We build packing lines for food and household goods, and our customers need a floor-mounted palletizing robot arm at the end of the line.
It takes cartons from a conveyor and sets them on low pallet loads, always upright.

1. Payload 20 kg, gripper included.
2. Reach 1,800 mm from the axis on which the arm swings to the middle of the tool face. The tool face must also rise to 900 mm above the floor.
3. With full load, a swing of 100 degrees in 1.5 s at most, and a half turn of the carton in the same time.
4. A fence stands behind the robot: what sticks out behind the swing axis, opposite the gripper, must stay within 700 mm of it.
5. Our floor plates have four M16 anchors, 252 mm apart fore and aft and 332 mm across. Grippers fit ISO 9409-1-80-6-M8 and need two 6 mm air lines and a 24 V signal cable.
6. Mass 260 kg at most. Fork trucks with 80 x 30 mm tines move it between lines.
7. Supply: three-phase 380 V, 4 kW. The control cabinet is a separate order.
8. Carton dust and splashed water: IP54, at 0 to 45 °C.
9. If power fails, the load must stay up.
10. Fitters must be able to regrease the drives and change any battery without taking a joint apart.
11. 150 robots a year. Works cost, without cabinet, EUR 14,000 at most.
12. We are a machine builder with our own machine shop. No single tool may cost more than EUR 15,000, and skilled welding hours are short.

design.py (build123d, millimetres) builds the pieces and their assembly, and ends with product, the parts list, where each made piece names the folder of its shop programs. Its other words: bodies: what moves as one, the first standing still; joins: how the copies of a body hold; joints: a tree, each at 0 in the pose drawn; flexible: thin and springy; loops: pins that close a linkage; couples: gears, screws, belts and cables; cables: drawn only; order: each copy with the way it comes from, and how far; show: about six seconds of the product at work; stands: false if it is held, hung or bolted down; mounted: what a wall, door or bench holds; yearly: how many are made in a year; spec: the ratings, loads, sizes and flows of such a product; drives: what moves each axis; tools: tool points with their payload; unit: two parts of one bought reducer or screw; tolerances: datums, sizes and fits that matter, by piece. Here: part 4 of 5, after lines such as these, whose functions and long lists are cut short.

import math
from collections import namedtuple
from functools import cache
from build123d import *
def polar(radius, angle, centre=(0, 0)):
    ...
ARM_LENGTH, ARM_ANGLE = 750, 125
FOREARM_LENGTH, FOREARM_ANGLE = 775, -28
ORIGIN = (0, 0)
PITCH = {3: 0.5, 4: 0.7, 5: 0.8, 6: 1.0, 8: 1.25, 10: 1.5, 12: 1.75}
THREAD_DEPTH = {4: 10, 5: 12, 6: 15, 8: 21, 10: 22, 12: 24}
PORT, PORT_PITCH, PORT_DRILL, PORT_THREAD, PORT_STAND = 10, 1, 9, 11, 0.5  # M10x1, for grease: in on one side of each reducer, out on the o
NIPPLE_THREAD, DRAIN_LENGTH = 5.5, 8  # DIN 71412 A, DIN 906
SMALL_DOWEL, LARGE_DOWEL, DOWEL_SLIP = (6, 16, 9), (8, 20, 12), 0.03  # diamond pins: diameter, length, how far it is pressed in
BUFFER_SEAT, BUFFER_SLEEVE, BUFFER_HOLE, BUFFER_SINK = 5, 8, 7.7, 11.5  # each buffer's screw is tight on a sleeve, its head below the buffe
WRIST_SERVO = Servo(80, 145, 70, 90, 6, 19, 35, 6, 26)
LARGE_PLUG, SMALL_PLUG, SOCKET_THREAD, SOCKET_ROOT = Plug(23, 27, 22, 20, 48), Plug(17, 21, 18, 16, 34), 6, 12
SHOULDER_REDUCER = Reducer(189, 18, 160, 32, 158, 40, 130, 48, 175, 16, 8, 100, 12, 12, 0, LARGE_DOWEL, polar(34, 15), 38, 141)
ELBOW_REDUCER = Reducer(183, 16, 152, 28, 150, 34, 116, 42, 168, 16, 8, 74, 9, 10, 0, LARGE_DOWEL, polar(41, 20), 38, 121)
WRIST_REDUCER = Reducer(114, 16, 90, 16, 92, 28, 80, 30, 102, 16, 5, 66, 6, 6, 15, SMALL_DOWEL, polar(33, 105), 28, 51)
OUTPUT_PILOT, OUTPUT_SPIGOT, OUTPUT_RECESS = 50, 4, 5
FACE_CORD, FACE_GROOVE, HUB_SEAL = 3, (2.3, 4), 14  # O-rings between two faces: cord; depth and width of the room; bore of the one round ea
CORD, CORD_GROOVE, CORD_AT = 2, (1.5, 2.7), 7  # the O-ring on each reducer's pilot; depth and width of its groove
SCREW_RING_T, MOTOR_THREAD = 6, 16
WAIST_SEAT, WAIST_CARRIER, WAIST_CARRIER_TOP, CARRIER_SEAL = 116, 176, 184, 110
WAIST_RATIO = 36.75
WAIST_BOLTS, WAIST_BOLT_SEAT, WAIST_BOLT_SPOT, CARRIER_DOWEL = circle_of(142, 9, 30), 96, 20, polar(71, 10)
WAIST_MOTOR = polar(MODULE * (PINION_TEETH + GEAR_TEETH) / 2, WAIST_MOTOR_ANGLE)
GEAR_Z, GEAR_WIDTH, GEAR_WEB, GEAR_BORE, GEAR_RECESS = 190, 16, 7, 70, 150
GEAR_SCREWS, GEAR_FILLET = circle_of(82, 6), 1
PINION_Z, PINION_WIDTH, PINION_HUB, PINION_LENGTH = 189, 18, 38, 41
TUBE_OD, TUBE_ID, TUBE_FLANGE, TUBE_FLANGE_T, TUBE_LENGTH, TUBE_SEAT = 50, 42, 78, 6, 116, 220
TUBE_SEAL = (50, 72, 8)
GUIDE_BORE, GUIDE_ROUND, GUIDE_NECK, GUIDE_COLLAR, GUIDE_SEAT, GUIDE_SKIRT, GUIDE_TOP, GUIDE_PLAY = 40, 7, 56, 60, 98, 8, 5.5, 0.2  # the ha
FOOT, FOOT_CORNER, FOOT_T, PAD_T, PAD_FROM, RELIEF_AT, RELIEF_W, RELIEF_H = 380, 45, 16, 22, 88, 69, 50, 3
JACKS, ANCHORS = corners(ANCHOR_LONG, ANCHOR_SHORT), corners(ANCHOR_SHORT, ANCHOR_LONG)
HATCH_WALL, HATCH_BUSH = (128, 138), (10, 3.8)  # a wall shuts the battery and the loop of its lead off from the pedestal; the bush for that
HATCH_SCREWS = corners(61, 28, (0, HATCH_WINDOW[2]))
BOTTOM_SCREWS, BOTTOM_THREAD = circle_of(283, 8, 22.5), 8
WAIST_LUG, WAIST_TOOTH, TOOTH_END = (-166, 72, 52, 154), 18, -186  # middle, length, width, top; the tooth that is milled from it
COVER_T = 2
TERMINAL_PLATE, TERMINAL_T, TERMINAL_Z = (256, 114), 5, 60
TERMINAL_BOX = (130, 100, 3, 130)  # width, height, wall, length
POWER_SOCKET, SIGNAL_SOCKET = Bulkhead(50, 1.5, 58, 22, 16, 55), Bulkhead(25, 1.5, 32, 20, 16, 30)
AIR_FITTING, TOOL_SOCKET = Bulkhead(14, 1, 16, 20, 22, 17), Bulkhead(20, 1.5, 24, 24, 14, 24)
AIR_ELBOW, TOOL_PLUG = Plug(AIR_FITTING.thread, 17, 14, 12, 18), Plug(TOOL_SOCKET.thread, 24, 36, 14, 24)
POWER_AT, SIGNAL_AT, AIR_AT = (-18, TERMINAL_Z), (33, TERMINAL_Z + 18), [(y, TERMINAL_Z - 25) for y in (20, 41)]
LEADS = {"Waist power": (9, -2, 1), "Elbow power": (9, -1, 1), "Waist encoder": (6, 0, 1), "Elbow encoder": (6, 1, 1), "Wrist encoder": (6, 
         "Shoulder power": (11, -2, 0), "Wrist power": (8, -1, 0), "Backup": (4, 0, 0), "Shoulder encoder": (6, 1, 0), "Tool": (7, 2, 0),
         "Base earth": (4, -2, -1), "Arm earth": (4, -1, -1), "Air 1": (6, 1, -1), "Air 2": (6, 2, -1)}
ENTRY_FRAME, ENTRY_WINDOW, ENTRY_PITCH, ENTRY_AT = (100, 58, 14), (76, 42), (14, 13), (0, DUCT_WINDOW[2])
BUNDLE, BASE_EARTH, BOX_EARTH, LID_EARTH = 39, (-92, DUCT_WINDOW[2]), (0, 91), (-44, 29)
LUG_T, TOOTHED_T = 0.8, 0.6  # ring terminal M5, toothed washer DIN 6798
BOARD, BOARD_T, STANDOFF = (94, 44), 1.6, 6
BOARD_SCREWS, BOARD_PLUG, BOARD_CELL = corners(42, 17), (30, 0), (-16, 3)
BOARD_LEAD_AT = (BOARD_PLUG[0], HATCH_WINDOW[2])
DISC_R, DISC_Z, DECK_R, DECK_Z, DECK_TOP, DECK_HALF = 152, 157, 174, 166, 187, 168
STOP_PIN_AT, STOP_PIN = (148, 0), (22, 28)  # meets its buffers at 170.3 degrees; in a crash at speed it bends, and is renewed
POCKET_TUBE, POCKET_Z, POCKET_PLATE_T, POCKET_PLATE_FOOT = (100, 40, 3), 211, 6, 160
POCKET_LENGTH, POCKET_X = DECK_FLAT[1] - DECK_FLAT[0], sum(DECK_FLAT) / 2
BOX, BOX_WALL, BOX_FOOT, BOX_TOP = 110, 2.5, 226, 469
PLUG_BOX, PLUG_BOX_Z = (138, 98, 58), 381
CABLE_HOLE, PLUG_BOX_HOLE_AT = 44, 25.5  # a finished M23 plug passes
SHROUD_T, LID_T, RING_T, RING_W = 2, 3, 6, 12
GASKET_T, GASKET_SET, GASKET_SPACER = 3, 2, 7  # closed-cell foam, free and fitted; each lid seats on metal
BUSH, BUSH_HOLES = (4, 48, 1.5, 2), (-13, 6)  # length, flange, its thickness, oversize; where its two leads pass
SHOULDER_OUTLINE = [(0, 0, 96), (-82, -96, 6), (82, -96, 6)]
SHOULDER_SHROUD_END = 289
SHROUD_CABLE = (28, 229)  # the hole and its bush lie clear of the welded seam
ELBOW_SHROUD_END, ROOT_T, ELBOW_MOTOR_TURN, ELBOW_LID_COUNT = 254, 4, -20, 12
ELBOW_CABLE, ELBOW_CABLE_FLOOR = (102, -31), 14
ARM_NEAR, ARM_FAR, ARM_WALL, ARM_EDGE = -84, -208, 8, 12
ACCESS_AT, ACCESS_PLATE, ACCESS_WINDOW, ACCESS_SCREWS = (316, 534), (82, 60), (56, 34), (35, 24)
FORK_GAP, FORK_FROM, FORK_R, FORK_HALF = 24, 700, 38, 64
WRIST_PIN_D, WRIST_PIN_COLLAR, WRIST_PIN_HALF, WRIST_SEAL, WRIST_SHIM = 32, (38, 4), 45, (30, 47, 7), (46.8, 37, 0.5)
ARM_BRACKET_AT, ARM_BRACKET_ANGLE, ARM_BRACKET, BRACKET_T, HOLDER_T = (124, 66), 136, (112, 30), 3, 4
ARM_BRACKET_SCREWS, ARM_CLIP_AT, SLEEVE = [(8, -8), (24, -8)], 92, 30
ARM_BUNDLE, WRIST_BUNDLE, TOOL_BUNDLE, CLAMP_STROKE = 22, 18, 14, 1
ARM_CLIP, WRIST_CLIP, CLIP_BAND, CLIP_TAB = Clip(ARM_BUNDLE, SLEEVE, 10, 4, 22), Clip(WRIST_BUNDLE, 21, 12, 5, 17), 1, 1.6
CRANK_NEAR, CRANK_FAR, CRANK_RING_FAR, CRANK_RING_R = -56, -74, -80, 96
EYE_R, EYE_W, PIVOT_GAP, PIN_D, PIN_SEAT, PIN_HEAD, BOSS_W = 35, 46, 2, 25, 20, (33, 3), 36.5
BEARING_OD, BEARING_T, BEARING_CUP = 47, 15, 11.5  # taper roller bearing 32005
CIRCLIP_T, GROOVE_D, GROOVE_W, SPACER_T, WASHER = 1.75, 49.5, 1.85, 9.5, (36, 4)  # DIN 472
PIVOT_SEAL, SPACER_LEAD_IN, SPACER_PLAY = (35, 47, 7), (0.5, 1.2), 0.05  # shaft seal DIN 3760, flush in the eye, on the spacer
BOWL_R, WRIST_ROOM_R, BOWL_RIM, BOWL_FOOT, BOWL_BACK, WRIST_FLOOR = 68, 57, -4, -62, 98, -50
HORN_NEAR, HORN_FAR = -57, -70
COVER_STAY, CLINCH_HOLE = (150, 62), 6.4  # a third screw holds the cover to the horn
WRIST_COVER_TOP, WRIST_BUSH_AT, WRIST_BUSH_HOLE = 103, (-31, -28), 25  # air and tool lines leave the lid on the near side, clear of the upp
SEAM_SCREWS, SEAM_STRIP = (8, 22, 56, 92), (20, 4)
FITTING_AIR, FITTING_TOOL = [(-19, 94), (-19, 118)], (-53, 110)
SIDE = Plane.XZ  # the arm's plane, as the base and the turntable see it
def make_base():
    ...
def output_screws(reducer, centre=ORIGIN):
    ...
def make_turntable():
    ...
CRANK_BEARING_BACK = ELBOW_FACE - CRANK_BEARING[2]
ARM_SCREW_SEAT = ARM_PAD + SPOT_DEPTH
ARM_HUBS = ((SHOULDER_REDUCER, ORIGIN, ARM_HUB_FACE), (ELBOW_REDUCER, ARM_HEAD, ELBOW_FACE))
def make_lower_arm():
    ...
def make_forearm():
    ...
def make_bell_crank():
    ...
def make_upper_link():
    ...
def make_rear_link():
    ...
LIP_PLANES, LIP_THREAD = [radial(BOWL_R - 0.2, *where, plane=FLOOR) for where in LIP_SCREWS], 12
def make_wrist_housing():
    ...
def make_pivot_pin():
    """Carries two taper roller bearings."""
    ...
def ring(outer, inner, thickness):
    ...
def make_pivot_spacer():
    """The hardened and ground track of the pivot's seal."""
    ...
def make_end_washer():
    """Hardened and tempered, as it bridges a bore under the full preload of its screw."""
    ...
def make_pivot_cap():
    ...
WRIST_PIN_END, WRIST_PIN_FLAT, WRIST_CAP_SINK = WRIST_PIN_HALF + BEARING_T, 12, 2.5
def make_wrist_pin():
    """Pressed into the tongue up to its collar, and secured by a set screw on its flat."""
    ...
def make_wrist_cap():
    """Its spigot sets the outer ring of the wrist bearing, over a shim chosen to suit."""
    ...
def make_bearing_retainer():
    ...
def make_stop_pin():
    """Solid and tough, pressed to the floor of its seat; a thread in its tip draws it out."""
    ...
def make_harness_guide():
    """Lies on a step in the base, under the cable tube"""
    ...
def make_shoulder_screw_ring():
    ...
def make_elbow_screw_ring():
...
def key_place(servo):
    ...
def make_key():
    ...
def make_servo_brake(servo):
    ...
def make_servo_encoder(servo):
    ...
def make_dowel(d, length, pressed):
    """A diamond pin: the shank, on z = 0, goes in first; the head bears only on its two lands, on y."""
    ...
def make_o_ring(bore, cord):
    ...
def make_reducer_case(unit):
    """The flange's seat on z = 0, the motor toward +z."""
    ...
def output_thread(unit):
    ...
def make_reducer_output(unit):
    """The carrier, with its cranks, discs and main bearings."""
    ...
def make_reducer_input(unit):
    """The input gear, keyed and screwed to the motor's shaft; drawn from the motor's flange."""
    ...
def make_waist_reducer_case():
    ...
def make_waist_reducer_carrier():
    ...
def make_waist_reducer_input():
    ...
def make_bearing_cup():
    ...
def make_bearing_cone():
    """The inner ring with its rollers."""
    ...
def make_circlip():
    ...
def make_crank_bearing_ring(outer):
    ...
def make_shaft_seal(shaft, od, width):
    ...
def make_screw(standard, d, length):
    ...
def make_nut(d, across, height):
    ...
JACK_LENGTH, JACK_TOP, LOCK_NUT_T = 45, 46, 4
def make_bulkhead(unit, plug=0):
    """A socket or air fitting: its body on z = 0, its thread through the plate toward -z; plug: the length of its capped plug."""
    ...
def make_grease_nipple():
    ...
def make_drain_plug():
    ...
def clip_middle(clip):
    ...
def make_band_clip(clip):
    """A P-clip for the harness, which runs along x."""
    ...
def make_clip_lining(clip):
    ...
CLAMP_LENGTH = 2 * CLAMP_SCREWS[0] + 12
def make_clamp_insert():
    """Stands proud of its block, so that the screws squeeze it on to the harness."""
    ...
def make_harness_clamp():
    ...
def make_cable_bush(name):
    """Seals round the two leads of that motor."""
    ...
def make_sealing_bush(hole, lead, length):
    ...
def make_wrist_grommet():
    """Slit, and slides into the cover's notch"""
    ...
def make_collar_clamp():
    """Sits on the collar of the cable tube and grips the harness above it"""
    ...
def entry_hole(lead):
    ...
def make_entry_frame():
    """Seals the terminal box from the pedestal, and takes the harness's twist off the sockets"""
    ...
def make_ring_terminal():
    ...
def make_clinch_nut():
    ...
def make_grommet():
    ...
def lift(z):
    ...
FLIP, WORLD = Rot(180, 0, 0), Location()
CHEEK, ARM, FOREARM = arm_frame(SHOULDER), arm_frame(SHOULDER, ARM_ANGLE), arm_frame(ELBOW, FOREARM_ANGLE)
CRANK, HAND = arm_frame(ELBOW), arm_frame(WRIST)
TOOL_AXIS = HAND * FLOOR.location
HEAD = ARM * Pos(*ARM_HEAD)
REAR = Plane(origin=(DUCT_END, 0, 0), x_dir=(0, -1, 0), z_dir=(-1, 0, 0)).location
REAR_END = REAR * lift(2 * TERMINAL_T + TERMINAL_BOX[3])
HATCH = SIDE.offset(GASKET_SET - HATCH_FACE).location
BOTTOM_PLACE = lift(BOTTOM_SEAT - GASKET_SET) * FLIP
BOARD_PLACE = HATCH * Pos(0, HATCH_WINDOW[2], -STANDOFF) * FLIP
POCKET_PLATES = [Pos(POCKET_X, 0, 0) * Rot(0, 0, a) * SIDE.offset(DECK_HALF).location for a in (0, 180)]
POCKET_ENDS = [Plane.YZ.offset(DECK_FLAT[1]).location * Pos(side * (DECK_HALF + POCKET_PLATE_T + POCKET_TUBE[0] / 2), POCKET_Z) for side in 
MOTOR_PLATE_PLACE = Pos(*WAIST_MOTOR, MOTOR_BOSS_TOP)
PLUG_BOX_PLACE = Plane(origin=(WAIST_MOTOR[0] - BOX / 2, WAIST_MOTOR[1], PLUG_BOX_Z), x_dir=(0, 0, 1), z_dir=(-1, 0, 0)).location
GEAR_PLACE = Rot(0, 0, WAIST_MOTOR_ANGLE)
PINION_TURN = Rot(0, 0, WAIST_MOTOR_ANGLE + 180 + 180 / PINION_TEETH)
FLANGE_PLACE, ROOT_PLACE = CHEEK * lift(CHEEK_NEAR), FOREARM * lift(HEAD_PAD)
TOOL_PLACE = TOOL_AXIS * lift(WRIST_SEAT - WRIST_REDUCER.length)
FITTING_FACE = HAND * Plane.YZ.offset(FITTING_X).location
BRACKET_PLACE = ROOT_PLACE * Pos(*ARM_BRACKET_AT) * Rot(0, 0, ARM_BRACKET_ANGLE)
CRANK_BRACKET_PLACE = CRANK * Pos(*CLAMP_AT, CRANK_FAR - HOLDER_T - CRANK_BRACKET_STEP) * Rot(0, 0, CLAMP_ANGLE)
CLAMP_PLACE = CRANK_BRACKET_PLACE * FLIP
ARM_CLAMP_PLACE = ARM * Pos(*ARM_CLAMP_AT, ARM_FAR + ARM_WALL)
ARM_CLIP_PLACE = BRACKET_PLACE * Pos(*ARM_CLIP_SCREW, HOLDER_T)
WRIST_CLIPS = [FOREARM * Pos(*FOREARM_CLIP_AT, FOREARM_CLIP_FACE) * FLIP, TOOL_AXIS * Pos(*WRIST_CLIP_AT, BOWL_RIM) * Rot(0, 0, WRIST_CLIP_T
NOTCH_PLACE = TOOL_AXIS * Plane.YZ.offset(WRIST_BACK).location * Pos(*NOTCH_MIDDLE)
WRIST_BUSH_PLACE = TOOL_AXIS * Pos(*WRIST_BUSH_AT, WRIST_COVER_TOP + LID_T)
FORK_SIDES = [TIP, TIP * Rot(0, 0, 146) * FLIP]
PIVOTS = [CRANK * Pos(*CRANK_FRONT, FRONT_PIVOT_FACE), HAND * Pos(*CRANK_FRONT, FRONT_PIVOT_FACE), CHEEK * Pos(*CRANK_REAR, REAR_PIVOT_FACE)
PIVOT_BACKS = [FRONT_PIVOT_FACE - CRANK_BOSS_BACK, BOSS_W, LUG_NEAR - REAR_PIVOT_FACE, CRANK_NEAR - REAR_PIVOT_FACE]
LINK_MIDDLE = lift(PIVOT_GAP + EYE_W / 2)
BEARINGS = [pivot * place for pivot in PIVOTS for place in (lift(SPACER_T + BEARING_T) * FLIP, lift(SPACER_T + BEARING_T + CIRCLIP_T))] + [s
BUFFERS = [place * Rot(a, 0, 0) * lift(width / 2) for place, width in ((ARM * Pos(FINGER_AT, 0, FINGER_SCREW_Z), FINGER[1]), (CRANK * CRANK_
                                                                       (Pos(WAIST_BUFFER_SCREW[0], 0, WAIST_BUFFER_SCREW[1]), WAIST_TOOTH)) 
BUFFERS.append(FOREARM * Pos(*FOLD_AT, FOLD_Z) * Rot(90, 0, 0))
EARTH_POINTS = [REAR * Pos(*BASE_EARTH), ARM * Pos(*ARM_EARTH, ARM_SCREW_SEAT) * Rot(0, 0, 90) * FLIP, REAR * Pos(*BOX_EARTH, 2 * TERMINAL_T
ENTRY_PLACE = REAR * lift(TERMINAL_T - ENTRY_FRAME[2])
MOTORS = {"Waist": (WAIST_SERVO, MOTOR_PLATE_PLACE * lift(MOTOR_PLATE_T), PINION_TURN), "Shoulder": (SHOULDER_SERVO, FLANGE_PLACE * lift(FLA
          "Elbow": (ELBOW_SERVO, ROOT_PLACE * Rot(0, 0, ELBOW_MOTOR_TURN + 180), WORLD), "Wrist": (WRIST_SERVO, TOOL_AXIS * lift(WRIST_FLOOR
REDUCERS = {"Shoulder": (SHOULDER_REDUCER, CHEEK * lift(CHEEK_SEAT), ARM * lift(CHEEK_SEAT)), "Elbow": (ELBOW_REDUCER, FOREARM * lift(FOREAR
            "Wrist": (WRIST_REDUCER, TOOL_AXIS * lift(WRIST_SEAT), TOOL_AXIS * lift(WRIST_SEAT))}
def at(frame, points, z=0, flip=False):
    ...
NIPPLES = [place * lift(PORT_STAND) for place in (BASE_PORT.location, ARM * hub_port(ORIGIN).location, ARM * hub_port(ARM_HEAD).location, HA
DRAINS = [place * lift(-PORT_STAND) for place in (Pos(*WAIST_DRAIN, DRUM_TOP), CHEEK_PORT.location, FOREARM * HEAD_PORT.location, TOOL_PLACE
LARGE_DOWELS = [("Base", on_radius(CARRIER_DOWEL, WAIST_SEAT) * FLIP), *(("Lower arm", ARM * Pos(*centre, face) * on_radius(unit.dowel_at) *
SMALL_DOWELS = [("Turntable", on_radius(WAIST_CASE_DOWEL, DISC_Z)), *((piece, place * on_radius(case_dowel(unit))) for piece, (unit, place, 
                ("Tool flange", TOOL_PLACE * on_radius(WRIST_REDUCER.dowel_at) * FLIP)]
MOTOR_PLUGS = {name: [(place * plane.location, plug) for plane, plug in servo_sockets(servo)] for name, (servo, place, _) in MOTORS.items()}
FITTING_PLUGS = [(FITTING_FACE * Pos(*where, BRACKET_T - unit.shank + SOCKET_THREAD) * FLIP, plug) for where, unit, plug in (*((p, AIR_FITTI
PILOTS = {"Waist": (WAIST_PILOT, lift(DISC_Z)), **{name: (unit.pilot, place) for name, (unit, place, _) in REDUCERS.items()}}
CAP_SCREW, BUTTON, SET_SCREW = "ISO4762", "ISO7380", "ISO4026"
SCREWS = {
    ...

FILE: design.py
    "Lip screw, thread lock": (BUTTON, 4, 6, [HAND * plane.location for plane in LIP_PLANES]),
    "Earth lead screw": (CAP_SCREW, 5, 10, [place * lift(TOOTHED_T + LUG_T) for place in EARTH_POINTS]),
}
# Each lead-through: its sizes, the length of its cap, and its places on the inner face of its plate.
BULKHEADS = {"Power socket": (POWER_SOCKET, 0, at(REAR_END, [POWER_AT])), "Signal socket": (SIGNAL_SOCKET, 0, at(REAR_END, [SIGNAL_AT])),
             "Air fitting": (AIR_FITTING, 0, at(REAR_END, AIR_AT) + at(FITTING_FACE, FITTING_AIR)), "Tool socket": (TOOL_SOCKET, 26, at(FITTING_FACE, [FITTING_TOOL]))}
BUSHES = {"Waist": PLUG_BOX_PLACE * Pos(-PLUG_BOX[0] / 2, 0, PLUG_BOX_HOLE_AT) * Rot(0, -90, 0),
          "Shoulder": FLANGE_PLACE * SIDE.offset(SHOULDER_OUTLINE[1][2] - SHOULDER_OUTLINE[1][1]).location * Pos(*SHROUD_CABLE) * Rot(0, 0, 225), "Elbow": ROOT_PLACE * Pos(*ELBOW_CABLE, ROOT_T) * Rot(0, 0, 230)}


def placed(places, piece):
    return [place * piece for place in places]


def screws(name):
    return placed(SCREWS[name][3], make_screw(*SCREWS[name][:3]))


def bulkheads(name):
    unit, plug, places = BULKHEADS[name]
    return placed([place * lift(BRACKET_T) for place in places], make_bulkhead(unit, plug))


def lock_nuts(name):
    unit, _, places = BULKHEADS[name]
    return placed([place * FLIP for place in places], make_nut(unit.thread, unit.nut, LOCK_NUT_T))


def pilot_seal(name):
    pilot, place = PILOTS[name]
    return place * lift(CORD_AT) * make_o_ring(pilot - 2 * CORD_GROOVE[0], CORD)


def dowels(rows, size):
    return placed([place * lift(size[2]) * FLIP for _, place in rows], make_dowel(*size))


def plugs(*rows):
    return [place * make_plug(plug) for place, plug in rows]


def motor(name, make):
    servo, place, turn_of_rotor = MOTORS[name]
    return place * (turn_of_rotor if make is make_servo_rotor else WORLD) * make(servo)


if __name__ == "__main__":
    assembly = Compound(children=[
        WORLD * make_base(),  # Base-1
        *placed(at(WORLD, JACKS, PAD_T), ring(24, 13, 2.5)),  # Levelling washer
        *placed(at(WORLD, JACKS, PAD_T + 2.5), make_nut(12, 18, 10.8)),  # Levelling nut
        HATCH * lift(-GASKET_SET) * make_side_plate_gasket(),  # Side plate gasket-1
        *placed(at(HATCH, HATCH_SCREWS, -GASKET_SET) + at(BOTTOM_PLACE, BOTTOM_SCREWS, -GASKET_SET), ring(GASKET_SPACER, 4.3, GASKET_SET)),  # Gasket spacer
        BOTTOM_PLACE * lift(-GASKET_SET) * make_bottom_plate_gasket(),  # Bottom plate gasket-1
        BOTTOM_PLACE * make_bottom_plate(),  # Bottom plate-1
        SIDE.offset(HATCH_WALL[1]).location * Pos(*BOARD_LEAD_AT) * make_sealing_bush(*HATCH_BUSH, HATCH_WALL[1] - HATCH_WALL[0]),  # Sealing bush-1
        HATCH * make_side_plate(),  # Side plate-1
        *placed(at(BOARD_PLACE, BOARD_SCREWS, -STANDOFF), ring(6, 3, STANDOFF)),  # Board standoff
        BOARD_PLACE * make_battery_board(),  # Battery board-1
        REAR * make_duct_plate(),  # Duct plate-1
        ENTRY_PLACE * make_entry_frame(),  # Cable entry frame-1
        *placed(EARTH_POINTS, ring(10, 5.3, TOOTHED_T)),  # Toothed washer
        *placed([p * lift(TOOTHED_T) for p in EARTH_POINTS], make_ring_terminal()),  # Earth terminal
        REAR * lift(TERMINAL_T) * make_terminal_flange(),  # Terminal flange-1
        REAR * Pos(0, TERMINAL_Z, 2 * TERMINAL_T) * make_terminal_box(),  # Terminal box-1
        REAR_END * lift(-GASKET_SET - RING_T) * make_terminal_box_ring(),  # Terminal box ring-1
        REAR_END * lift(-GASKET_SET) * make_terminal_box_gasket(),  # Terminal box gasket-1
        REAR_END * make_connector_plate(),  # Connector plate-1
        lift(GUIDE_SEAT) * make_harness_guide(),  # Harness guide-1
        lift(WAIST_SEAT - FACE_GROOVE[0] / 2) * make_o_ring(CARRIER_SEAL, FACE_CORD),  # Carrier O-ring-1
        lift(WAIST_SEAT - TUBE_SEAL[2]) * make_shaft_seal(*TUBE_SEAL),  # Tube seal-1
        WORLD * make_waist_reducer_carrier(),  # Waist reducer carrier-1
        WORLD * make_waist_reducer_case(),  # Waist reducer case-1
        GEAR_PLACE * make_waist_reducer_input(),  # Waist reducer input-1
        GEAR_PLACE * lift(GEAR_Z) * make_centre_gear(),  # Centre gear-1
        WORLD * make_turntable(),  # Turntable-1
        Pos(*STOP_PIN_AT, DISC_Z) * FLIP * make_stop_pin(),  # Stop pin-1
        lift(TUBE_SEAT) * make_cable_tube(),  # Cable tube-1
        lift(TUBE_SEAT + TUBE_FLANGE_T + TUBE_COLLAR) * make_collar_clamp(),  # Harness collar clamp-1
        MOTOR_PLATE_PLACE * make_waist_motor_plate(),  # Waist motor plate-1
        MOTOR_PLATE_PLACE * lift(MOTOR_SEAL_FLOOR + FACE_GROOVE[0] / 2) * make_o_ring(MOTOR_SEAL, FACE_CORD),  # Waist motor O-ring-1
        Pos(*WAIST_MOTOR, PINION_Z) * PINION_TURN * make_waist_pinion(),  # Waist pinion-1
        Pos(*WAIST_MOTOR, BOX_FOOT) * make_waist_motor_box(),  # Waist motor box-1
        Pos(*WAIST_MOTOR, BOX_TOP) * make_waist_box_lid(),  # Waist box lid-1
        PLUG_BOX_PLACE * make_plug_box(),  # Plug box-1
        PLUG_BOX_PLACE * lift(PLUG_BOX[2] - GASKET_SET - RING_T) * make_plug_box_ring(),  # Plug box ring-1
        PLUG_BOX_PLACE * lift(PLUG_BOX[2] - GASKET_SET) * make_plug_box_gasket(),  # Plug box gasket-1
        PLUG_BOX_PLACE * lift(PLUG_BOX[2]) * make_plug_box_lid(),  # Plug box lid-1
        *placed(POCKET_PLATES, make_pocket_plate()),  # Pocket plate
        *placed([p * Pos(-POCKET_LENGTH / 2, POCKET_Z, POCKET_PLATE_T + POCKET_TUBE[0] / 2) * Rot(0, 90, 0) for p in POCKET_PLATES], make_fork_pocket()),  # Fork pocket
        *placed(POCKET_ENDS, make_pocket_end_plate()),  # Pocket end plate
        FLANGE_PLACE * make_shoulder_motor_flange(),  # Shoulder motor flange-1
        FLANGE_PLACE * make_shoulder_shroud(),  # Shoulder shroud-1
        CHEEK * lift(SHOULDER_SHROUD_END - GASKET_SET - RING_T) * make_shoulder_lid_ring(),  # Shoulder lid ring-1
        CHEEK * lift(SHOULDER_SHROUD_END - GASKET_SET) * make_shoulder_lid_gasket(),  # Shoulder lid gasket-1
        CHEEK * lift(SHOULDER_SHROUD_END) * make_shoulder_lid(),  # Shoulder lid-1
        ARM * make_lower_arm(),  # Lower arm-1
        ARM * lift(ARM_SCREW_SEAT - SCREW_RING_T) * make_shoulder_screw_ring(),  # Shoulder screw ring-1
        HEAD * lift(ARM_SCREW_SEAT - SCREW_RING_T) * make_elbow_screw_ring(),  # Elbow screw ring-1
        *placed(at(ARM, [(x, 0) for x in ACCESS_AT], ARM_NEAR), make_access_plate()),  # Access plate
        *placed([HEAD * Rot(0, 0, a) * lift(ARM_FAR - COVER_T) for a in (0, 180)], make_head_cover()),  # Head cover
        HEAD * lift(ARM_FAR - COVER_T) * make_grommet(),  # Head grommet-1
        *placed([ARM * Pos(*centre, face + OUTPUT_RECESS - FACE_GROOVE[0] / 2) for _, centre, face in ARM_HUBS], make_o_ring(HUB_SEAL, FACE_CORD)),  # Hub O-ring
        *placed(BUFFERS[:2] + BUFFERS[6:], make_buffer()),  # Buffer
        *placed(BUFFERS[2:4], make_elbow_buffer()),  # Elbow buffer
        *placed([SIDE.offset(z).location for z in (WAIST_TOOTH / 2, -WAIST_TOOTH / 2 - BUFFER_SEAT)], make_waist_buffer()),  # Waist buffer
        *placed(BUFFERS, ring(BUFFER_SLEEVE, 6.2, BUFFER_SEAT)),  # Buffer sleeve
        CRANK * make_bell_crank(),  # Bell crank-1
        CRANK * lift(CRANK_BEARING_BACK) * make_crank_bearing_ring(True),  # Crank bearing outer ring-1
        CRANK * lift(CRANK_BEARING_BACK) * make_crank_bearing_ring(False),  # Crank bearing inner ring-1
        CRANK * lift(CRANK_NEAR) * make_bearing_retainer(),  # Bearing retainer-1
        CRANK_BRACKET_PLACE * make_crank_bracket(),  # Crank bracket-1
        *placed([CLAMP_PLACE, ARM_CLAMP_PLACE], make_harness_clamp()),  # Harness clamp
        *placed([CLAMP_PLACE, ARM_CLAMP_PLACE], make_clamp_insert()),  # Clamp insert
        FOREARM * make_forearm(),  # Forearm-1
        ROOT_PLACE * make_elbow_root_plate(),  # Elbow root plate-1
        ROOT_PLACE * make_elbow_shroud(),  # Elbow shroud-1
        FOREARM * lift(ELBOW_SHROUD_END - GASKET_SET - RING_T) * make_elbow_lid_ring(),  # Elbow lid ring-1
        FOREARM * lift(ELBOW_SHROUD_END - GASKET_SET) * make_elbow_lid_gasket(),  # Elbow lid gasket-1
        FOREARM * lift(ELBOW_SHROUD_END) * make_elbow_lid(),  # Elbow lid-1
        BRACKET_PLACE * make_forearm_bracket(),  # Forearm bracket-1
        ARM_CLIP_PLACE * make_band_clip(ARM_CLIP),  # Band clip-1
        ARM_CLIP_PLACE * make_clip_lining(ARM_CLIP),  # Band clip lining-1
        PIVOTS[0] * Rot(0, 0, FOREARM_ANGLE) * LINK_MIDDLE * make_upper_link(),  # Upper link-1
        PIVOTS[2] * Rot(0, 0, -ARM_ANGLE) * LINK_MIDDLE * make_rear_link(),  # Rear link-1
        *placed(PIVOTS, make_pivot_pin()),  # Pivot pin
        *placed(PIVOTS, make_pivot_spacer()),  # Pivot spacer
        *placed([p * lift(PIVOT_GAP) for p in PIVOTS], make_shaft_seal(*PIVOT_SEAL)),  # Pivot seal
        *placed([p * lift(SPACER_T + BEARING_T) for p in PIVOTS], ring(30, PIN_D + 0.1, CIRCLIP_T)),  # Preload shim
        *placed([p * lift(SPACER_T + BEARING_T) for p in PIVOTS], make_circlip()),  # Pivot circlip
        *placed([p * lift(-PIN_SEAT - WASHER[1]) for p in PIVOTS] + at(WORLD, [WAIST_MOTOR], PINION_Z - WASHER[1]), make_end_washer()),  # End washer
        *placed([p * lift(PIVOT_GAP + EYE_W) for p in PIVOTS] + [p * lift(-back) * FLIP for p, back in zip(PIVOTS, PIVOT_BACKS)], make_pivot_cap()),  # Pivot cap
        *placed(BEARINGS, make_bearing_cup()),  # Bearing outer ring
        *placed(BEARINGS, make_bearing_cone()),  # Bearing inner ring
        HAND * make_wrist_pin(),  # Wrist pin-1
        *placed([side * lift(WRIST_PIN_HALF - 12) for side in FORK_SIDES], make_shaft_seal(*WRIST_SEAL)),  # Wrist seal
        *placed([side * lift(WRIST_PIN_END) for side in FORK_SIDES], ring(*WRIST_SHIM)),  # Wrist shim
        *placed([side * lift(FORK_HALF) for side in FORK_SIDES], make_wrist_cap()),  # Wrist cap
        HAND * make_wrist_housing(),  # Wrist housing-1
        TOOL_AXIS * make_wrist_cover(),  # Wrist cover-1
        *placed([HAND * Pos(*COVER_STAY, HORN_NEAR + 2) * FLIP, REAR_END * Pos(*LID_EARTH, BRACKET_T)], make_clinch_nut()),  # Clinch nut
        TOOL_AXIS * seam_plane().location * lift(-WRIST_COVER_T - SEAM_STRIP[1]) * make_seam_strip(),  # Seam strip-1
        TOOL_AXIS * lift(WRIST_COVER_TOP) * make_wrist_lid(),  # Wrist lid-1
        WRIST_BUSH_PLACE * make_sealing_bush(WRIST_BUSH_HOLE, TOOL_BUNDLE, LID_T + 1.5),  # Wrist bush-1
        NOTCH_PLACE * make_wrist_grommet(),  # Wrist grommet-1
        *placed(WRIST_CLIPS, make_band_clip(WRIST_CLIP)),  # Wrist clip
        *placed(WRIST_CLIPS, make_clip_lining(WRIST_CLIP)),  # Wrist clip lining
        HAND * lift(BOWL_R) * make_fitting_plate(),  # Fitting plate-1
        TOOL_PLACE * make_tool_flange(),  # Tool flange-1
        motor("Waist", make_servo_motor),  # Waist motor-1
        motor("Waist", make_servo_rotor),  # Waist rotor-1
        motor("Waist", make_servo_brake),  # Waist brake-1
        motor("Waist", make_servo_encoder),  # Waist encoder-1
        motor("Shoulder", make_servo_motor),  # Shoulder motor-1
        motor("Shoulder", make_servo_rotor),  # Shoulder rotor-1
        motor("Shoulder", make_servo_brake),  # Shoulder brake-1
        motor("Shoulder", make_servo_encoder),  # Shoulder encoder-1
        REDUCERS["Shoulder"][1] * make_reducer_case(SHOULDER_REDUCER),  # Shoulder reducer case-1
        REDUCERS["Shoulder"][2] * make_reducer_output(SHOULDER_REDUCER),  # Shoulder reducer output-1
        MOTORS["Shoulder"][1] * make_reducer_input(SHOULDER_REDUCER),  # Shoulder input gear-1
        motor("Elbow", make_servo_motor),  # Elbow motor-1
        motor("Elbow", make_servo_rotor),  # Elbow rotor-1
        motor("Elbow", make_servo_brake),  # Elbow brake-1
        motor("Elbow", make_servo_encoder),  # Elbow encoder-1
        REDUCERS["Elbow"][1] * make_reducer_case(ELBOW_REDUCER),  # Elbow reducer case-1
        REDUCERS["Elbow"][2] * make_reducer_output(ELBOW_REDUCER),  # Elbow reducer output-1
        MOTORS["Elbow"][1] * make_reducer_input(ELBOW_REDUCER),  # Elbow input gear-1
        motor("Wrist", make_servo_motor),  # Wrist motor-1
        motor("Wrist", make_servo_rotor),  # Wrist rotor-1
        motor("Wrist", make_servo_brake),  # Wrist brake-1
        motor("Wrist", make_servo_encoder),  # Wrist encoder-1
        REDUCERS["Wrist"][1] * make_reducer_case(WRIST_REDUCER),  # Wrist reducer case-1
        REDUCERS["Wrist"][2] * make_reducer_output(WRIST_REDUCER),  # Wrist reducer output-1
        MOTORS["Wrist"][1] * make_reducer_input(WRIST_REDUCER),  # Wrist input gear-1
        pilot_seal("Waist"),  # Waist O-ring-1
        pilot_seal("Shoulder"),  # Shoulder O-ring-1
        pilot_seal("Elbow"),  # Elbow O-ring-1
        pilot_seal("Wrist"),  # Wrist O-ring-1
        *[place * turn_of_rotor * key_place(servo) * make_key() for servo, place, turn_of_rotor in MOTORS.values()],  # Shaft key
        *plugs(*(MOTOR_PLUGS[name][0] for name in ("Waist", "Shoulder", "Elbow"))),  # Power plug
        *plugs(MOTOR_PLUGS["Wrist"][0]),  # Wrist power plug

        *plugs(*(pair[1] for pair in MOTOR_PLUGS.values())),  # Encoder plug
        *plugs(*FITTING_PLUGS[:2]),  # Air elbow
        *plugs(FITTING_PLUGS[2]),  # Tool plug
        *placed([BUSHES["Waist"], BUSHES["Elbow"]], make_cable_bush("Waist")),  # Cable bush
        BUSHES["Shoulder"] * make_cable_bush("Shoulder"),  # Shoulder cable bush-1
        *dowels(LARGE_DOWELS, LARGE_DOWEL),  # Large dowel
        *dowels(SMALL_DOWELS, SMALL_DOWEL),  # Small dowel
        *placed(NIPPLES, make_grease_nipple()),  # Grease nipple
        *placed(DRAINS, make_drain_plug()),  # Drain plug
        *bulkheads("Power socket"),  # Power socket
        *lock_nuts("Power socket"),  # Power socket nut
        *bulkheads("Signal socket"),  # Signal socket
        *lock_nuts("Signal socket"),  # Signal socket nut
        *bulkheads("Air fitting"),  # Air fitting
        *lock_nuts("Air fitting"),  # Air fitting nut
        *bulkheads("Tool socket"),  # Tool socket
        *lock_nuts("Tool socket"),  # Tool socket nut
        *screws("Levelling screw"),  # Levelling screw
        *screws("Waist carrier screw, thread lock"),  # Waist carrier screw, thread lock
        *screws("Waist case screw"),  # Waist case screw
        *screws("Centre gear screw, thread lock"),  # Centre gear screw, thread lock
        *screws("Cable tube screw, thread lock"),  # Cable tube screw, thread lock
        *screws("Motor plate screw, thread lock"),  # Motor plate screw, thread lock
        *screws("Waist motor screw"),  # Waist motor screw
        *screws("Arm motor screw"),  # Arm motor screw
        *screws("Wrist motor screw"),  # Wrist motor screw
        *screws("Shaft screw, thread lock"),  # Shaft screw, thread lock
        *screws("Wrist shaft screw, thread lock"),  # Wrist shaft screw, thread lock
        *screws("Reducer case screw"),  # Reducer case screw
        *screws("Wrist case screw"),  # Wrist case screw
        *screws("Shoulder output screw"),  # Shoulder output screw
        *screws("Elbow output screw"),  # Elbow output screw
        *screws("Tool flange screw, thread lock"),  # Tool flange screw, thread lock
        *screws("Earthing screw"),  # Earthing screw
        *screws("Motor flange screw"),  # Motor flange screw
        *screws("Shroud screw, thread lock"),  # Shroud screw, thread lock
        *screws("Box screw, thread lock"),  # Box screw, thread lock
        *screws("Shoulder lid screw, thread lock"),  # Shoulder lid screw, thread lock
        *screws("Elbow lid screw, thread lock"),  # Elbow lid screw, thread lock
        *screws("Root plate screw"),  # Root plate screw
        *screws("Access plate screw, thread lock"),  # Access plate screw, thread lock
        *screws("Head cover screw, thread lock"),  # Head cover screw, thread lock
        *screws("Side plate screw"),  # Side plate screw
        *screws("Bottom plate screw, thread lock"),  # Bottom plate screw, thread lock
        *screws("Board screw"),  # Board screw
        *screws("Duct screw"),  # Duct screw
        *screws("Terminal screw"),  # Terminal screw
        *screws("Pocket screw"),  # Pocket screw
        *screws("Buffer screw"),  # Buffer screw
        *screws("Waist buffer screw"),  # Waist buffer screw
        *screws("Retainer screw, thread lock"),  # Retainer screw, thread lock
        *screws("Pivot screw, thread lock"),  # Pivot screw, thread lock
        *screws("Wrist cap screw"),  # Wrist cap screw
        *screws("Wrist pin screw, thread lock"),  # Wrist pin screw, thread lock
        *screws("Wrist cover screw"),  # Wrist cover screw
        *screws("Seam screw, thread lock"),  # Seam screw, thread lock
        *screws("Fitting plate screw"),  # Fitting plate screw
        *screws("Bracket screw"),  # Bracket screw
        *screws("Clip screw, thread lock"),  # Clip screw, thread lock
        *screws("Wrist clip screw, thread lock"),  # Wrist clip screw, thread lock
        *screws("Clamp screw"),  # Clamp screw
        *screws("Arm clamp screw"),  # Arm clamp screw
        *screws("Plug box screw, thread lock"),  # Plug box screw, thread lock
        *screws("Cover stay screw"),  # Cover stay screw
        *screws("Entry frame screw, thread lock"),  # Entry frame screw, thread lock
        *screws("Connector plate screw, thread lock"),  # Connector plate screw, thread lock
        *screws("Lip screw, thread lock"),  # Lip screw, thread lock
        *screws("Earth lead screw"),  # Earth lead screw
    ])


# ---- the product

def copies(name, *numbers):
    """The copies with these numbers; all screws of that name if none is given."""
    return [f"{name}-{k}" for k in numbers or range(1, len(SCREWS[name][3]) + 1)]


def first(*names):
    return [f"{name}-1" for name in names]


def spot(frame, x=0, y=0, z=0):
    return [round(v, 2) for v in (frame * Pos(x, y, z)).position]


def way(frame, x=0, y=0, z=1):
    return [round(v, 5) for v in (frame * Pos(x, y, z)).position - frame.position]


def made(material, finish, *names):
    return {name: {"folder": name.lower().replace(" ", "_"), "material": material, "finish": finish} for name in names}


def bought(title, material, finish, grams, threads=()):
    return {"bought": title, "material": material, "finish": finish, "grams": grams, **({"threads": list(threads)} if threads else {})}


def threads_at(points, d, z0, z1, male=False, pitch=None):
    return [{"male": male, "d": d, "pitch": pitch or PITCH[d], "from": [x, y, z0], "to": [x, y, z1]} for x, y in points]


def socket_threads(servo):
    return [{"male": True, "d": plug.thread, "pitch": 1, "from": spot(plane.location), "to": spot(plane.location, z=SOCKET_THREAD)} for plane, plug in servo_sockets(servo)]


def servo_pieces(name, rating, brake, grams):
    servo = MOTORS[name][0]
    title = f"AC servo motor, {servo.frame} frame, 380 V, {rating}, IP65 with shaft seal, 24 V spring brake {brake} N m, PTC thermal protector and 23-bit multi-turn absolute encoder"
    on_motor, on_brake = (socket_threads(servo), ()) if servo is WRIST_SERVO else ((), socket_threads(servo))
    return {f"{name} motor": bought(title, "aluminium, electrical steel and copper", "black paint", round(0.6 * grams), on_motor),
            f"{name} rotor": bought(title, "steel and magnets", "ground steel", round(0.24 * grams), threads_at([ORIGIN], servo.end_screw, -servo.shaft_length, 19 - servo.shaft_length)),
            f"{name} brake": bought(title, "steel", "black paint", round(0.14 * grams), on_brake), f"{name} encoder": bought(title, "aluminium", "#8c1c14 paint", round(0.02 * grams))}


def plug_piece(title, plug, grams, pitch=1):
    return bought(title, "brass", "nickel", grams, threads_at([ORIGIN], plug.thread, 0, SOCKET_THREAD, False, pitch))


def reducer_pieces(name, rating, grams, finish="blackened steel"):
    unit = REDUCERS[name][0]
    title, face = f"cycloidal reducer {rating}, ratio {unit.ratio}, with angular-contact main bearings and output seal", -unit.length
    threads = threads_at(output_screws(unit), unit.out_screw, face, face + output_thread(unit) + 2) + threads_at([ORIGIN], PORT, face + OUTPUT_RECESS, face + OUTPUT_RECESS + PORT_THREAD, False, PORT_PITCH)
    return {f"{name} reducer case": bought(title, "steel", finish, round(0.36 * grams)), f"{name} input gear": bought(title, "steel", "ground steel", round(0.03 * grams)),
            f"{name} reducer output": bought(title, "steel", "ground steel", round(0.61 * grams), threads)}


def bulkhead_pieces(name, title, grams, finish="nickel"):
    unit = BULKHEADS[name][0]
    return {name: bought(title, "brass", finish, grams, threads_at([ORIGIN], unit.thread, 0, -unit.shank, True, unit.pitch)),
            f"{name} nut": bought(f"hex lock nut M{unit.thread}x{unit.pitch}", "brass", "nickel", round(0.0085 * LOCK_NUT_T * (0.866 * unit.nut ** 2 - 0.785 * unit.thread ** 2)), threads_at([ORIGIN], unit.thread, 0, LOCK_NUT_T, False, unit.pitch))}


def put(names, direction=None, travel=60):
    return {"put": names, "from": direction, "travel": travel} if direction else {"put": names}


def group(name, *steps):
    return {"group": name, "steps": list(steps)}


def screwed(name, *numbers, travel=0):
    """Screws go in along their own axes; those that point one way make one step."""
    rows = {}
    for k in numbers or range(1, len(SCREWS[name][3]) + 1):
        rows.setdefault(tuple(way(SCREWS[name][3][k - 1])), []).append(f"{name}-{k}")
    return [put(row, list(axis), travel or SCREWS[name][2] + 10) for axis, row in rows.items()]


def led_through(name, *numbers, travel=22):
    out = way(BULKHEADS[name][2][numbers[0] - 1])
    return [put(copies(name, *numbers), out, 30), put(copies(f"{name} nut", *numbers), [-v for v in out], travel)]


def servo_copies(name):
    return first(f"{name} motor", f"{name} brake", f"{name} encoder")


def drive_group(name, key, gear, *steps):
    _, place, turn_of_rotor = MOTORS[name]
    return group(f"{name.lower()} drive", put(servo_copies(name) + first(f"{name} rotor")), put(copies("Shaft key", key), way(place * turn_of_rotor, 1, 0, 0), 15), put(first(gear), way(place, z=-1), 70), *steps)


def sealed_reducer(name, toward_pilot, *parts):
    return group(f"{name.lower()} reducer", put(first(*(f"{name} reducer {part}" for part in parts))), put(first(f"{name} O-ring"), toward_pilot, 40))


def bearing(*numbers):
    return copies("Bearing outer ring", *numbers) + copies("Bearing inner ring", *numbers)


def link_steps(name, a, b, out, back):
    """A link is fitted with its bearings, grease, seals and pins on the bench; the pins then go into their seats together."""
    return [group(name.lower(), put(first(name)), put(copies("Pivot circlip", a, b), out, 30), put(bearing(2 * a - 1), back, 30), put(bearing(2 * b - 1), back, 30), put(copies("Preload shim", a, b), out, 30),
                  put(bearing(2 * a), out, 30), put(bearing(2 * b), out, 30), put(copies("Pivot seal", a, b), back, 30), put(copies("Pivot pin", a, b), out, 80), put(copies("Pivot spacer", a, b), back, 35)),
            put([f"@{name.lower()}"], out, 60), put(copies("End washer", a, b), back, 60), *screwed("Pivot screw, thread lock", a, b),
            put(copies("Pivot cap", a, b), out, 15), put(copies("Pivot cap", a + 4, b + 4), back, 15)]


def on_carrier(k):
    return copies("Pivot pin", k) + copies("Pivot spacer", k) + copies("Preload shim", k) + copies("End washer", k) + copies("Pivot screw, thread lock", k) + copies("Pivot cap", k + 4) + copies("Bearing inner ring", 2 * k - 1, 2 * k)


def in_eye(k):
    return copies("Pivot circlip", k) + copies("Pivot seal", k) + copies("Pivot cap", k) + copies("Bearing outer ring", 2 * k - 1, 2 * k)


def hinge(name, on, moves, frame, axis, **words):
    return {"name": name, "type": "hinge", "on": on, "moves": moves, "at": spot(frame), "axis": axis, **words}


def buffer_steps(name, k, sleeve, screw, screw_number):
    return [put(copies(name, k), way(BUFFERS[sleeve - 1]), 20), put(copies("Buffer sleeve", sleeve), way(BUFFERS[sleeve - 1]), 25), *screwed(screw, screw_number)]


def buffered(name, screw, first_sleeve):
    """A pair of buffers, back to back."""
    return [step for k, sleeve in enumerate((first_sleeve, first_sleeve + 1), 1) for step in buffer_steps(name, k, sleeve, screw, sleeve if screw == "Buffer screw" else k)]


def nipple(k):
    return put(copies("Grease nipple", k), way(NIPPLES[k - 1]), 15)


def drain(k):
    return put(copies("Drain plug", k), way(DRAINS[k - 1]), 25)


def dowel(size, k):
    return put(copies(f"{size} dowel", k), way((LARGE_DOWELS if size == "Large" else SMALL_DOWELS)[k - 1][1], z=-1), 20)


def earthed(k, travel):
    return [*(put(copies(name, k), way(EARTH_POINTS[k - 1]), travel) for name in ("Toothed washer", "Earth terminal")), *screwed("Earth lead screw", k)]


def plugged(name, power_plug, k):
    return [put([copy], way(place), 8) for copy, (place, _) in zip((power_plug, f"Encoder plug-{k}"), MOTOR_PLUGS[name])]


def on(body, frame, *points):
    return [(body, Vector(spot(frame, *p)), None) for p in points]


def straight(body, frame, start, end):
    """A straight run, through a hole or into a plug."""
    a, b = (Vector(spot(frame, *p)) for p in (start, end))
    return [(body, p, (b - a).normalized()) for p in (a, b)]


def cable(d, finish, *parts):
    """A cable through the points of its parts, which runs on smoothly at each."""
    row = [p for part in parts for p in part]
    steps = [(b[1] - a[1]).normalized() for a, b in zip(row, row[1:])]
    ways = [(a + b).normalized() for a, b in zip(steps[:1] + steps, steps + steps[-1:])]
    return {"d": d, "finish": finish, "through": [[body, [round(v, 1) for v in p], [round(v, 3) for v in (w if fixed is None else fixed)]] for (body, p, fixed), w in zip(row, ways)]}


def strand(row, radius, angle):
    """A line beside the middle of a bundle."""
    out, side = [], Vector(0, 1, 0)
    for k, (body, p, fixed) in enumerate(row):
        along = (row[min(k + 1, len(row) - 1)][1] - row[max(k - 1, 0)][1]).normalized() if fixed is None else fixed
        side = (side - along * side.dot(along)).normalized()
        u, v = polar(radius, angle)
        out.append((body, p + side * u + along.cross(side) * v, fixed))
    return out


SERVICE_COIL = 27.5  # its radius is this and the lead's diameter


def from_socket(at, lead):
    """From the back of its socket, in a full turn that lets the lid be held well off the box, and through its own hole of the entry frame."""
    (x, y), radius = entry_hole(lead), SERVICE_COIL + LEADS[lead][0]
    side, turn_of_lead = -math.copysign(radius, at[0]), []
    for a in range(0, 361, 45):
        share, rise = (1 - polar(1, a / 2)[0]) / 2, polar(0.25, a / 2)[1]
        cos, sin = polar(1, a)
        point = (at[0] + (x - at[0]) * share + side * (1 - cos), at[1] + (y - at[1]) * share, TERMINAL_BOX[3] / 2 - radius * sin)
        turn_of_lead.append(("base", Vector(spot(REAR, *point)), Vector(way(REAR, (x - at[0]) * rise + side * sin, (y - at[1]) * rise, -radius * cos)).normalized()))
    return straight("base", REAR_END, (*at, -12), (*at, -24)) + turn_of_lead + straight("base", ENTRY_PLACE, (x, y, ENTRY_FRAME[2] + 8), (x, y, -4))


def into(body, place, plug):
    return straight(body, place, (plug.length + 4, 0, plug.height), (plug.length - 2, 0, plug.height))


def through_bush(body, name, k, inward=-1):
    return straight(body, BUSHES[name], *((BUSH_HOLES[k], 0, z) for z in (BUSH[2] + 2, -BUSH[0] - 3)[::-inward]))


UP, DOWN, NEAR, FAR, BACK, FRONT = [0, 0, 1], [0, 0, -1], [0, -1, 0], [0, 1, 0], [-1, 0, 0], [1, 0, 0]
ORANGE, BLACK, GREY = "#ff8a05 paint", "black paint", "#c4c7c9 paint"
PAINTED_OVER = ("Wrist case screw", "Motor flange screw", "Wrist cap screw")
WAIST_UNIT = f"hollow cycloidal reducer RV-100C size, 980 N m, tilting moment 2450 N m, ratio {WAIST_RATIO}, with angular-contact main bearings and seals"
BAND_CLIP, LINED_CLIP = "stainless P-clip with a thick rubber lining, for a bundle of 20 to 23 mm", "long-legged steel P-clip with a rubber lining, for a bundle of 18 mm and an M5 screw"
CLAMP_UNIT = "cable clamp block with four M4 threads and a slit rubber insert for a bundle of 20 to 23 mm"
TAPER_BEARING, CROSSED_ROLLER = "taper roller bearing 32005, 25 x 47 x 15", "crossed roller bearing 100 x 150 x 20, sealed, 50.9 kN"

# The ways of the harness
# It lies in its sleeve on the bottom plate, in a loose turn, which, free between entry frame and collar clamp, takes up the waist's 170 degrees
SLACK_TURN = [(-184, -4, 48), (-124, -30, 40), *((*polar(96, a), 26) for a in (235, 280, 325, 0)), *((*polar(48, a, (48, 50)), 26) for a in (0, 45, 90, 135, 180)), (0, 14, 42)]
DUCT_WAY = on("base", WORLD, *SLACK_TURN) + straight("base", WORLD, (0, 0, 80), (0, 0, 115)) + straight("turntable", WORLD, (0, 0, 185), (0, 0, 244))
FOOT_LOOP = on("turntable", WORLD, (-4, 16, 315), (-20, 62, 405), (-30, 135, 452), (-14, 222, 425), (36, 262, 340)) + on("lower arm", WORLD, (105, 255, 284), (159, 219, 302), (180, 198, 353), (161, 169, 403))
FOOT_CLAMP = straight("lower arm", ARM_CLAMP_PLACE, *((way * (CLAMP_LENGTH / 2 + 3), 0, SLEEVE / 2) for way in (-1, 1)))
ARM_WAY = on("lower arm", ARM, (240, 0, -165), (400, 0, -146), (660, 0, -146), (730, 0, -160)) + straight("lower arm", HEAD, (0, 0, ARM_FAR + 4), (0, 0, ARM_FAR - 6))
CRANK_WAY = on("bell crank", CRANK, (-93, 80, -309), (-77, 141, -343), (-2, 182, -341), (141, 155, -210))
CRANK_CLAMP = straight("bell crank", CLAMP_PLACE, *((way * (CLAMP_LENGTH / 2 + 3), 0, SLEEVE / 2) for way in (1, -1)))
# 780 mm lie free between the clamp and the band
ELBOW_ARCH = on("bell crank", WORLD, (-403, 164, 1335), (-460, 74, 1342)) + on("forearm", WORLD, (-398, -39, 1281), (-344, -83, 1249), (-300, -95, 1199))
ARM_CLIP_WAY = straight("forearm", ARM_CLIP_PLACE, *((way * (ARM_CLIP.width / 2 + 2), *clip_middle(ARM_CLIP)) for way in (1, -1)))
FOREARM_ENTRY = on("forearm", BRACKET_PLACE, (17, 4, 24)) + on("forearm", FOREARM, (141, 30, 56), (166, 24, 14))
FOREARM_WAY = on("forearm", FOREARM, (250, 62, -6), (340, 72, -8), (450, 52, -8))
WRIST_CLIP_WAYS = [straight(body, place, *((way * (WRIST_CLIP.width / 2 + 2), *clip_middle(WRIST_CLIP)) for way in (-1, 1))) for body, place in zip(("forearm", "wrist"), WRIST_CLIPS)]
# Between its two clips the harness is free, and passes close to the pivot's axis, so that its length holds at every angle
WRIST_LOOP = (on("forearm", FOREARM, (508, 35, -17), (570, 25, -66)) + WRIST_CLIP_WAYS[0] + on("forearm", FOREARM, (744, -26, -116)) + on("wrist", HAND, (22, -18, -120)) + WRIST_CLIP_WAYS[1]
              + straight("wrist", NOTCH_PLACE, (0, 0, -1), (0, 0, 0)))
# In the waist tube the arm's bundle lies to one side, and the leads of waist and shoulder beside it: the angle of each in its bundle
DUCT_PACK = {"Arm": 110, "Shoulder encoder": 5, "Shoulder power": 315, "Waist power": 255, "Waist encoder": 210}
ARM_PACK = {"Elbow power": 0, "Elbow encoder": 58, "Wrist power": 111, "Wrist encoder": 164, "Tool": 211, "Air 1": 259, "Air 2": 302}
WRIST_PACK = {"Tool": 25, "Wrist power": 116, "Wrist encoder": 195, "Air 2": 256, "Air 1": 316}
TO_FOOT = strand(DUCT_WAY, (BUNDLE - ARM_BUNDLE) / 2, DUCT_PACK["Arm"]) + FOOT_LOOP + FOOT_CLAMP
TO_ELBOW = TO_FOOT + ARM_WAY + CRANK_WAY + CRANK_CLAMP + ELBOW_ARCH + ARM_CLIP_WAY + FOREARM_ENTRY
TO_WRIST = TO_ELBOW + FOREARM_WAY + WRIST_LOOP
# Power and encoder lead share a sleeve to the waist's plug box and to the shoulder shroud: its way, and the angle at which the power lead lies in it
BRANCHES = {"Waist": (on("turntable", WORLD, (-11, -29, 288), (-29, -70, 298), (-54, -108, 264), (-104, -122, 240), (-162, -96, 241), (-182, -51, 263)), 150),
            "Shoulder": (on("turntable", WORLD, (18, -26, 288), (34, -70, 296), (62, -117, 262), (108, -160, 239), (146, -204, 223), (170, -242, 236)), 240)}
WAIST_ENCODER_BOW = (-174, -61, 366)
# The elbow's two leads: their ways to the bush, and from it to the plugs
ELBOW_BRANCH = [([(165, 3, -15), (145, -19, -23), (123, -33, -5)], [(109, -15, 190), (92, -6, 227)]), ([(182, 0, -15), (161, -28, -24), (118, -32, 7)], [(100, -36, 180), (74, -30, 224)])]
# Under the wrist cover each lead goes its own way; air and tool lines come out again through the lid, and arch down to the fitting plate
UNDER_COVER = {"Wrist power": [(130, 16, -39), (143, 41, -44), (137, 83, -31), (123, 98, 1), (117, 83, 28)], "Wrist encoder": [(121, 20, -33), (134, 46, -45), (141, 82, -40), (145, 99, 18), (140, 90, 46)],
               "Tool": [(123, 9, -29), (134, 30, -32), (128, 63, -21), (134, 87, 19)], "Air 1": [(120, 13, -24), (128, 33, -28), (118, 67, -18), (128, 88, 22)], "Air 2": [(118, 18, -23), (126, 40, -22), (120, 65, -9), (130, 83, 26)]}
OVER_COVER = {"Tool": [(132, 128, 37), (124, 130, 63), (110, 94, 86), (86, 42, 102)], "Air 1": [(126, 127, 39), (108, 130, 64), (78, 100, 86), (70, 45, 94)],
              "Air 2": [(131, 127, 44), (116, 125, 73), (86, 96, 102), (73, 45, 117)]}
LID_PACK = {"Tool": 60, "Air 1": 180, "Air 2": 300}
WRIST_ARCH = [(134, 109, 28), (130, 127, 40), (122, 128, 64), (114, 108, 81)]
# Behind the battery's hatch its lead lies in a loop, so that the hatch can be held 150 mm off
BATTERY_LOOP = [(22, 54, 153), (-4, 61, 154), (-30, 60, 155), (-44, 44, 156), (-30, 27, 157), (-2, 26, 158), (20, 33, 161)]


def packed(row, bundle, pack, name):
    """That lead's line at the rim of its bundle."""
    return strand(row, (bundle - LEADS[name][0]) / 2, pack[name])


def to_wrist(name):
    split = len(TO_ELBOW) + 1
    return packed(TO_WRIST, ARM_BUNDLE, ARM_PACK, name)[:split] + packed(TO_WRIST, WRIST_BUNDLE, WRIST_PACK, name)[split:] + on("wrist", HAND, *UNDER_COVER[name])


def to_fitting(name, k):
    x, y = polar((TOOL_BUNDLE - LEADS[name][0]) / 2, LID_PACK[name])
    return to_wrist(name) + straight("wrist", WRIST_BUSH_PLACE, (x, y, -LID_T), (x, y, -1)) + on("wrist", HAND, *OVER_COVER[name]) + into("wrist", *FITTING_PLUGS[k])


def lead(name, finish, socket, *parts):
    return cable(LEADS[name][0], finish, from_socket(socket, name), *parts)


def motor_cables(motor_name, body):
    cables = []
    for k, (name, socket) in enumerate(((f"{motor_name} power", POWER_AT), (f"{motor_name} encoder", SIGNAL_AT))):
        if motor_name == "Wrist":
            row = to_wrist(name)
        elif motor_name == "Elbow":
            before, after = (on(body, FOREARM, *points) for points in ELBOW_BRANCH[k])
            row = packed(TO_ELBOW, ARM_BUNDLE, ARM_PACK, name) + before + through_bush(body, motor_name, k, 1) + after
        else:
            branch, angle = BRANCHES[motor_name]
            row = packed(DUCT_WAY, BUNDLE, DUCT_PACK, name) + strand(branch, (3, LEADS[f"{motor_name} power"][0] / 2)[k], angle + 180 * k) + through_bush(body, motor_name, k)
            row += on(body, WORLD, WAIST_ENCODER_BOW) if name == "Waist encoder" else []
        cables.append(lead(name, "black rubber", socket, row, into(body, *MOTOR_PLUGS[motor_name][k])))
    return cables


def to_earth(body, k):
    return straight(body, EARTH_POINTS[k - 1], (12, 0, TOOTHED_T + 2), (9, 0, TOOTHED_T + 2))


def pilot(at, frame=WORLD):
    """Drawn in the middle of H7 on its nominal size."""
    return {"at": spot(frame, *at), "size": "JS7", "position": 0.03}


product = {
    "name": "Four-axis palletizing robot arm with enclosed motors",
    "yearly": 150,
    "pieces": {
        **made("ductile iron", ORANGE, "Base", "Turntable", "Bell crank", "Upper link", "Rear link"),
        **made("aluminium A356", ORANGE, "Lower arm", "Forearm", "Wrist housing"),  # ordered from the foundry in temper T6; the seats of their screws would also bear the preload as cast
        **made("aluminium 6061-T6", ORANGE, "Shoulder motor flange", "Wrist cap"),
        **made("aluminium 6061-T6", BLACK, "Pivot cap"),
        **made("mild steel S235", ORANGE, "Waist motor box", "Waist box lid", "Plug box", "Plug box ring", "Plug box lid", "Shoulder shroud", "Shoulder lid ring", "Shoulder lid", "Head cover"),
        **made("aluminium 5052-H32", ORANGE, "Elbow shroud", "Elbow root plate", "Elbow lid ring", "Elbow lid", "Wrist cover", "Seam strip", "Wrist lid"),
        **made("mild steel S235", BLACK, "Side plate", "Bottom plate", "Access plate", "Fork pocket", "Pocket plate", "Pocket end plate", "Fitting plate", "Forearm bracket", "Crank bracket"),
        **made("aluminium 6061-T6", GREY, "Duct plate", "Terminal flange", "Terminal box", "Terminal box ring", "Connector plate"),
        **made("steel C45", "blackened steel", "Tool flange", "Cable tube", "Waist motor plate", "End washer", "Shoulder screw ring", "Elbow screw ring"),
        **made("mild steel S235", "blackened steel", "Bearing retainer"),
        **made("alloy steel 42CrMo4", "steel", "Pivot pin", "Pivot spacer", "Wrist pin"),
        **made("alloy steel 42CrMo4", "blackened steel", "Stop pin"),
        **made("case-hardening steel 16MnCr5", "steel", "Waist pinion", "Centre gear"),
        **made("foam", "black foam", "Shoulder lid gasket", "Elbow lid gasket", "Side plate gasket", "Bottom plate gasket", "Plug box gasket", "Terminal box gasket"),
        **made("TPU", "#d8c514 plastic", "Buffer", "Elbow buffer", "Waist buffer"),  # polyurethane of 95 Shore A
        **made("acetal (POM)", "white plastic", "Harness guide"),
        **made("FR4", "green", "Battery board"),
        **servo_pieces("Waist", "1.5 kW, 4.9 N m, 5000 rpm", 8, 6200), **servo_pieces("Shoulder", "4 kW, 12.7 N m, 5000 rpm", 16, 13000),
        **servo_pieces("Elbow", "2 kW, 6.4 N m, 5000 rpm", 12, 9500), **servo_pieces("Wrist", "0.75 kW, 2.4 N m, 5000 rpm", 3.2, 3000),
        **reducer_pieces("Shoulder", "RV-100N size, 1000 N m", 13000), **reducer_pieces("Elbow", "RV-60N size, 600 N m", 8900), **reducer_pieces("Wrist", "114 frame, 100 N m", 2500, ORANGE),
        "Waist reducer case": bought(WAIST_UNIT, "steel", ORANGE, 6700),
        "Waist reducer carrier": bought(WAIST_UNIT, "steel", "ground steel", 11850, threads_at(WAIST_BOLTS, 12, WAIST_SEAT, WAIST_SEAT + THREAD_DEPTH[12])),
        "Waist reducer input": bought(WAIST_UNIT, "steel", "ground steel", 950, threads_at(GEAR_SCREWS, 6, GEAR_Z, 178)),
        "Bearing outer ring": bought(TAPER_BEARING, "bearing steel 100Cr6", "ground steel", 36), "Bearing inner ring": bought(TAPER_BEARING, "bearing steel 100Cr6", "ground steel", 74),
        "Crank bearing outer ring": bought(CROSSED_ROLLER, "bearing steel 100Cr6", "ground steel", 750), "Crank bearing inner ring": bought(CROSSED_ROLLER, "bearing steel 100Cr6", "ground steel", 700),
        "Pivot circlip": {**bought("bore circlip DIN 472 47 x 1.75", "spring steel", "blackened steel", 7), "flexible": True},
        "Preload shim": bought("precision shim ring 25 x 30 x 1.75", "steel", "steel", 3),  # chosen to suit each pair of bearings
        "Wrist shim": bought("shim ring DIN 988 37 x 47 x 0.5", "steel", "steel", 2),
        **{f"{name} O-ring": {"bought": f"ORING {pilot - 2 * CORD_GROOVE[0]:g}x{CORD}"} for name, (pilot, _) in PILOTS.items()},
        "Carrier O-ring": {"bought": f"ORING {CARRIER_SEAL}x{FACE_CORD}"}, "Hub O-ring": {"bought": f"ORING {HUB_SEAL}x{FACE_CORD}"}, "Waist motor O-ring": {"bought": f"ORING {MOTOR_SEAL}x{FACE_CORD}"},
        "Large dowel": bought("diamond locating pin without collar, head 8 f7 x 8, shank 8 p6 x 12", "hardened steel, 60 HRC", "ground steel", 6.3),
        "Small dowel": bought("diamond locating pin without collar, head 6 f7 x 7, shank 6 p6 x 9", "hardened steel, 60 HRC", "ground steel", 2.9),
        "Buffer sleeve": bought("spacer sleeve 6.2 x 8 x 5", "steel", "zinc steel", 0.8),
        "Gasket spacer": bought("spacer ring 4.3 x 7 x 2", "steel", "zinc steel", 0.4),
        "Earth terminal": bought("crimp ring terminal M5, bare, 1.5-2.5 mm2", "copper, tinned", "tin", 0.8),
        "Toothed washer": bought("toothed lock washer DIN 6798 A 5.3", "spring steel", "zinc steel", 0.3),
        "Sealing bush": bought("push-in sealing bush for a 4 mm cable, 10 mm hole", "rubber NBR", "black rubber", 1),
        "Clinch nut": {"bought": "CLINCH M5"},
        "Cable entry frame": bought("split cable entry frame 100 x 58, IP66, with a rubber insert that seals and grips each of 14 leads", "PA6", "black plastic", 85),
        "Shaft key": bought("parallel key DIN 6885 A 6 x 6 x 20", "steel C45", "steel", 5),
        "Tube seal": bought("rotary shaft seal 50 x 72 x 8, type A, nbr", "rubber NBR", "black rubber", 20),
        "Wrist seal": bought("rotary shaft seal 30 x 47 x 7, type A, nbr", "rubber NBR", "black rubber", 10),
        "Pivot seal": bought("rotary shaft seal 35 x 47 x 7, type AS, nbr", "rubber NBR", "black rubber", 8),
        "Head grommet": bought("slit rubber grommet 40 x 32 x 2", "rubber NBR", "black rubber", 5),
        "Cable bush": bought("slit push-in sealing bush for a 44 mm hole, with holes of 9 and 6 mm", "rubber NBR", "black rubber", 10),
        "Shoulder cable bush": bought("slit push-in sealing bush for a 44 mm hole, with holes of 11 and 6 mm", "rubber NBR", "black rubber", 10),
        "Power plug": plug_piece("angled servo power plug M23, 630 V, 30 A, keyed, IP67", LARGE_PLUG, 110), "Wrist power plug": plug_piece("angled servo power plug M17, 630 V, 14 A, keyed, IP67", SMALL_PLUG, 50),
        "Encoder plug": plug_piece("angled encoder plug M17, 12 poles, keyed, IP67", SMALL_PLUG, 50),
        "Air elbow": plug_piece("push-in elbow for 6 mm tube, M14x1", AIR_ELBOW, 22), "Tool plug": plug_piece("angled back shell M20 of the tool socket", TOOL_PLUG, 60, TOOL_SOCKET.pitch),
        "Harness collar clamp": bought("split cable clamp with rubber insert, 28 to 39 mm, for a 50 mm tube", "PA6", "black plastic", 18),
        "Grease nipple": bought("grease nipple M10x1, DIN 71412 A, straight", "steel", "zinc steel", 6.1, threads_at([ORIGIN], PORT, 0, -NIPPLE_THREAD, True, PORT_PITCH)),
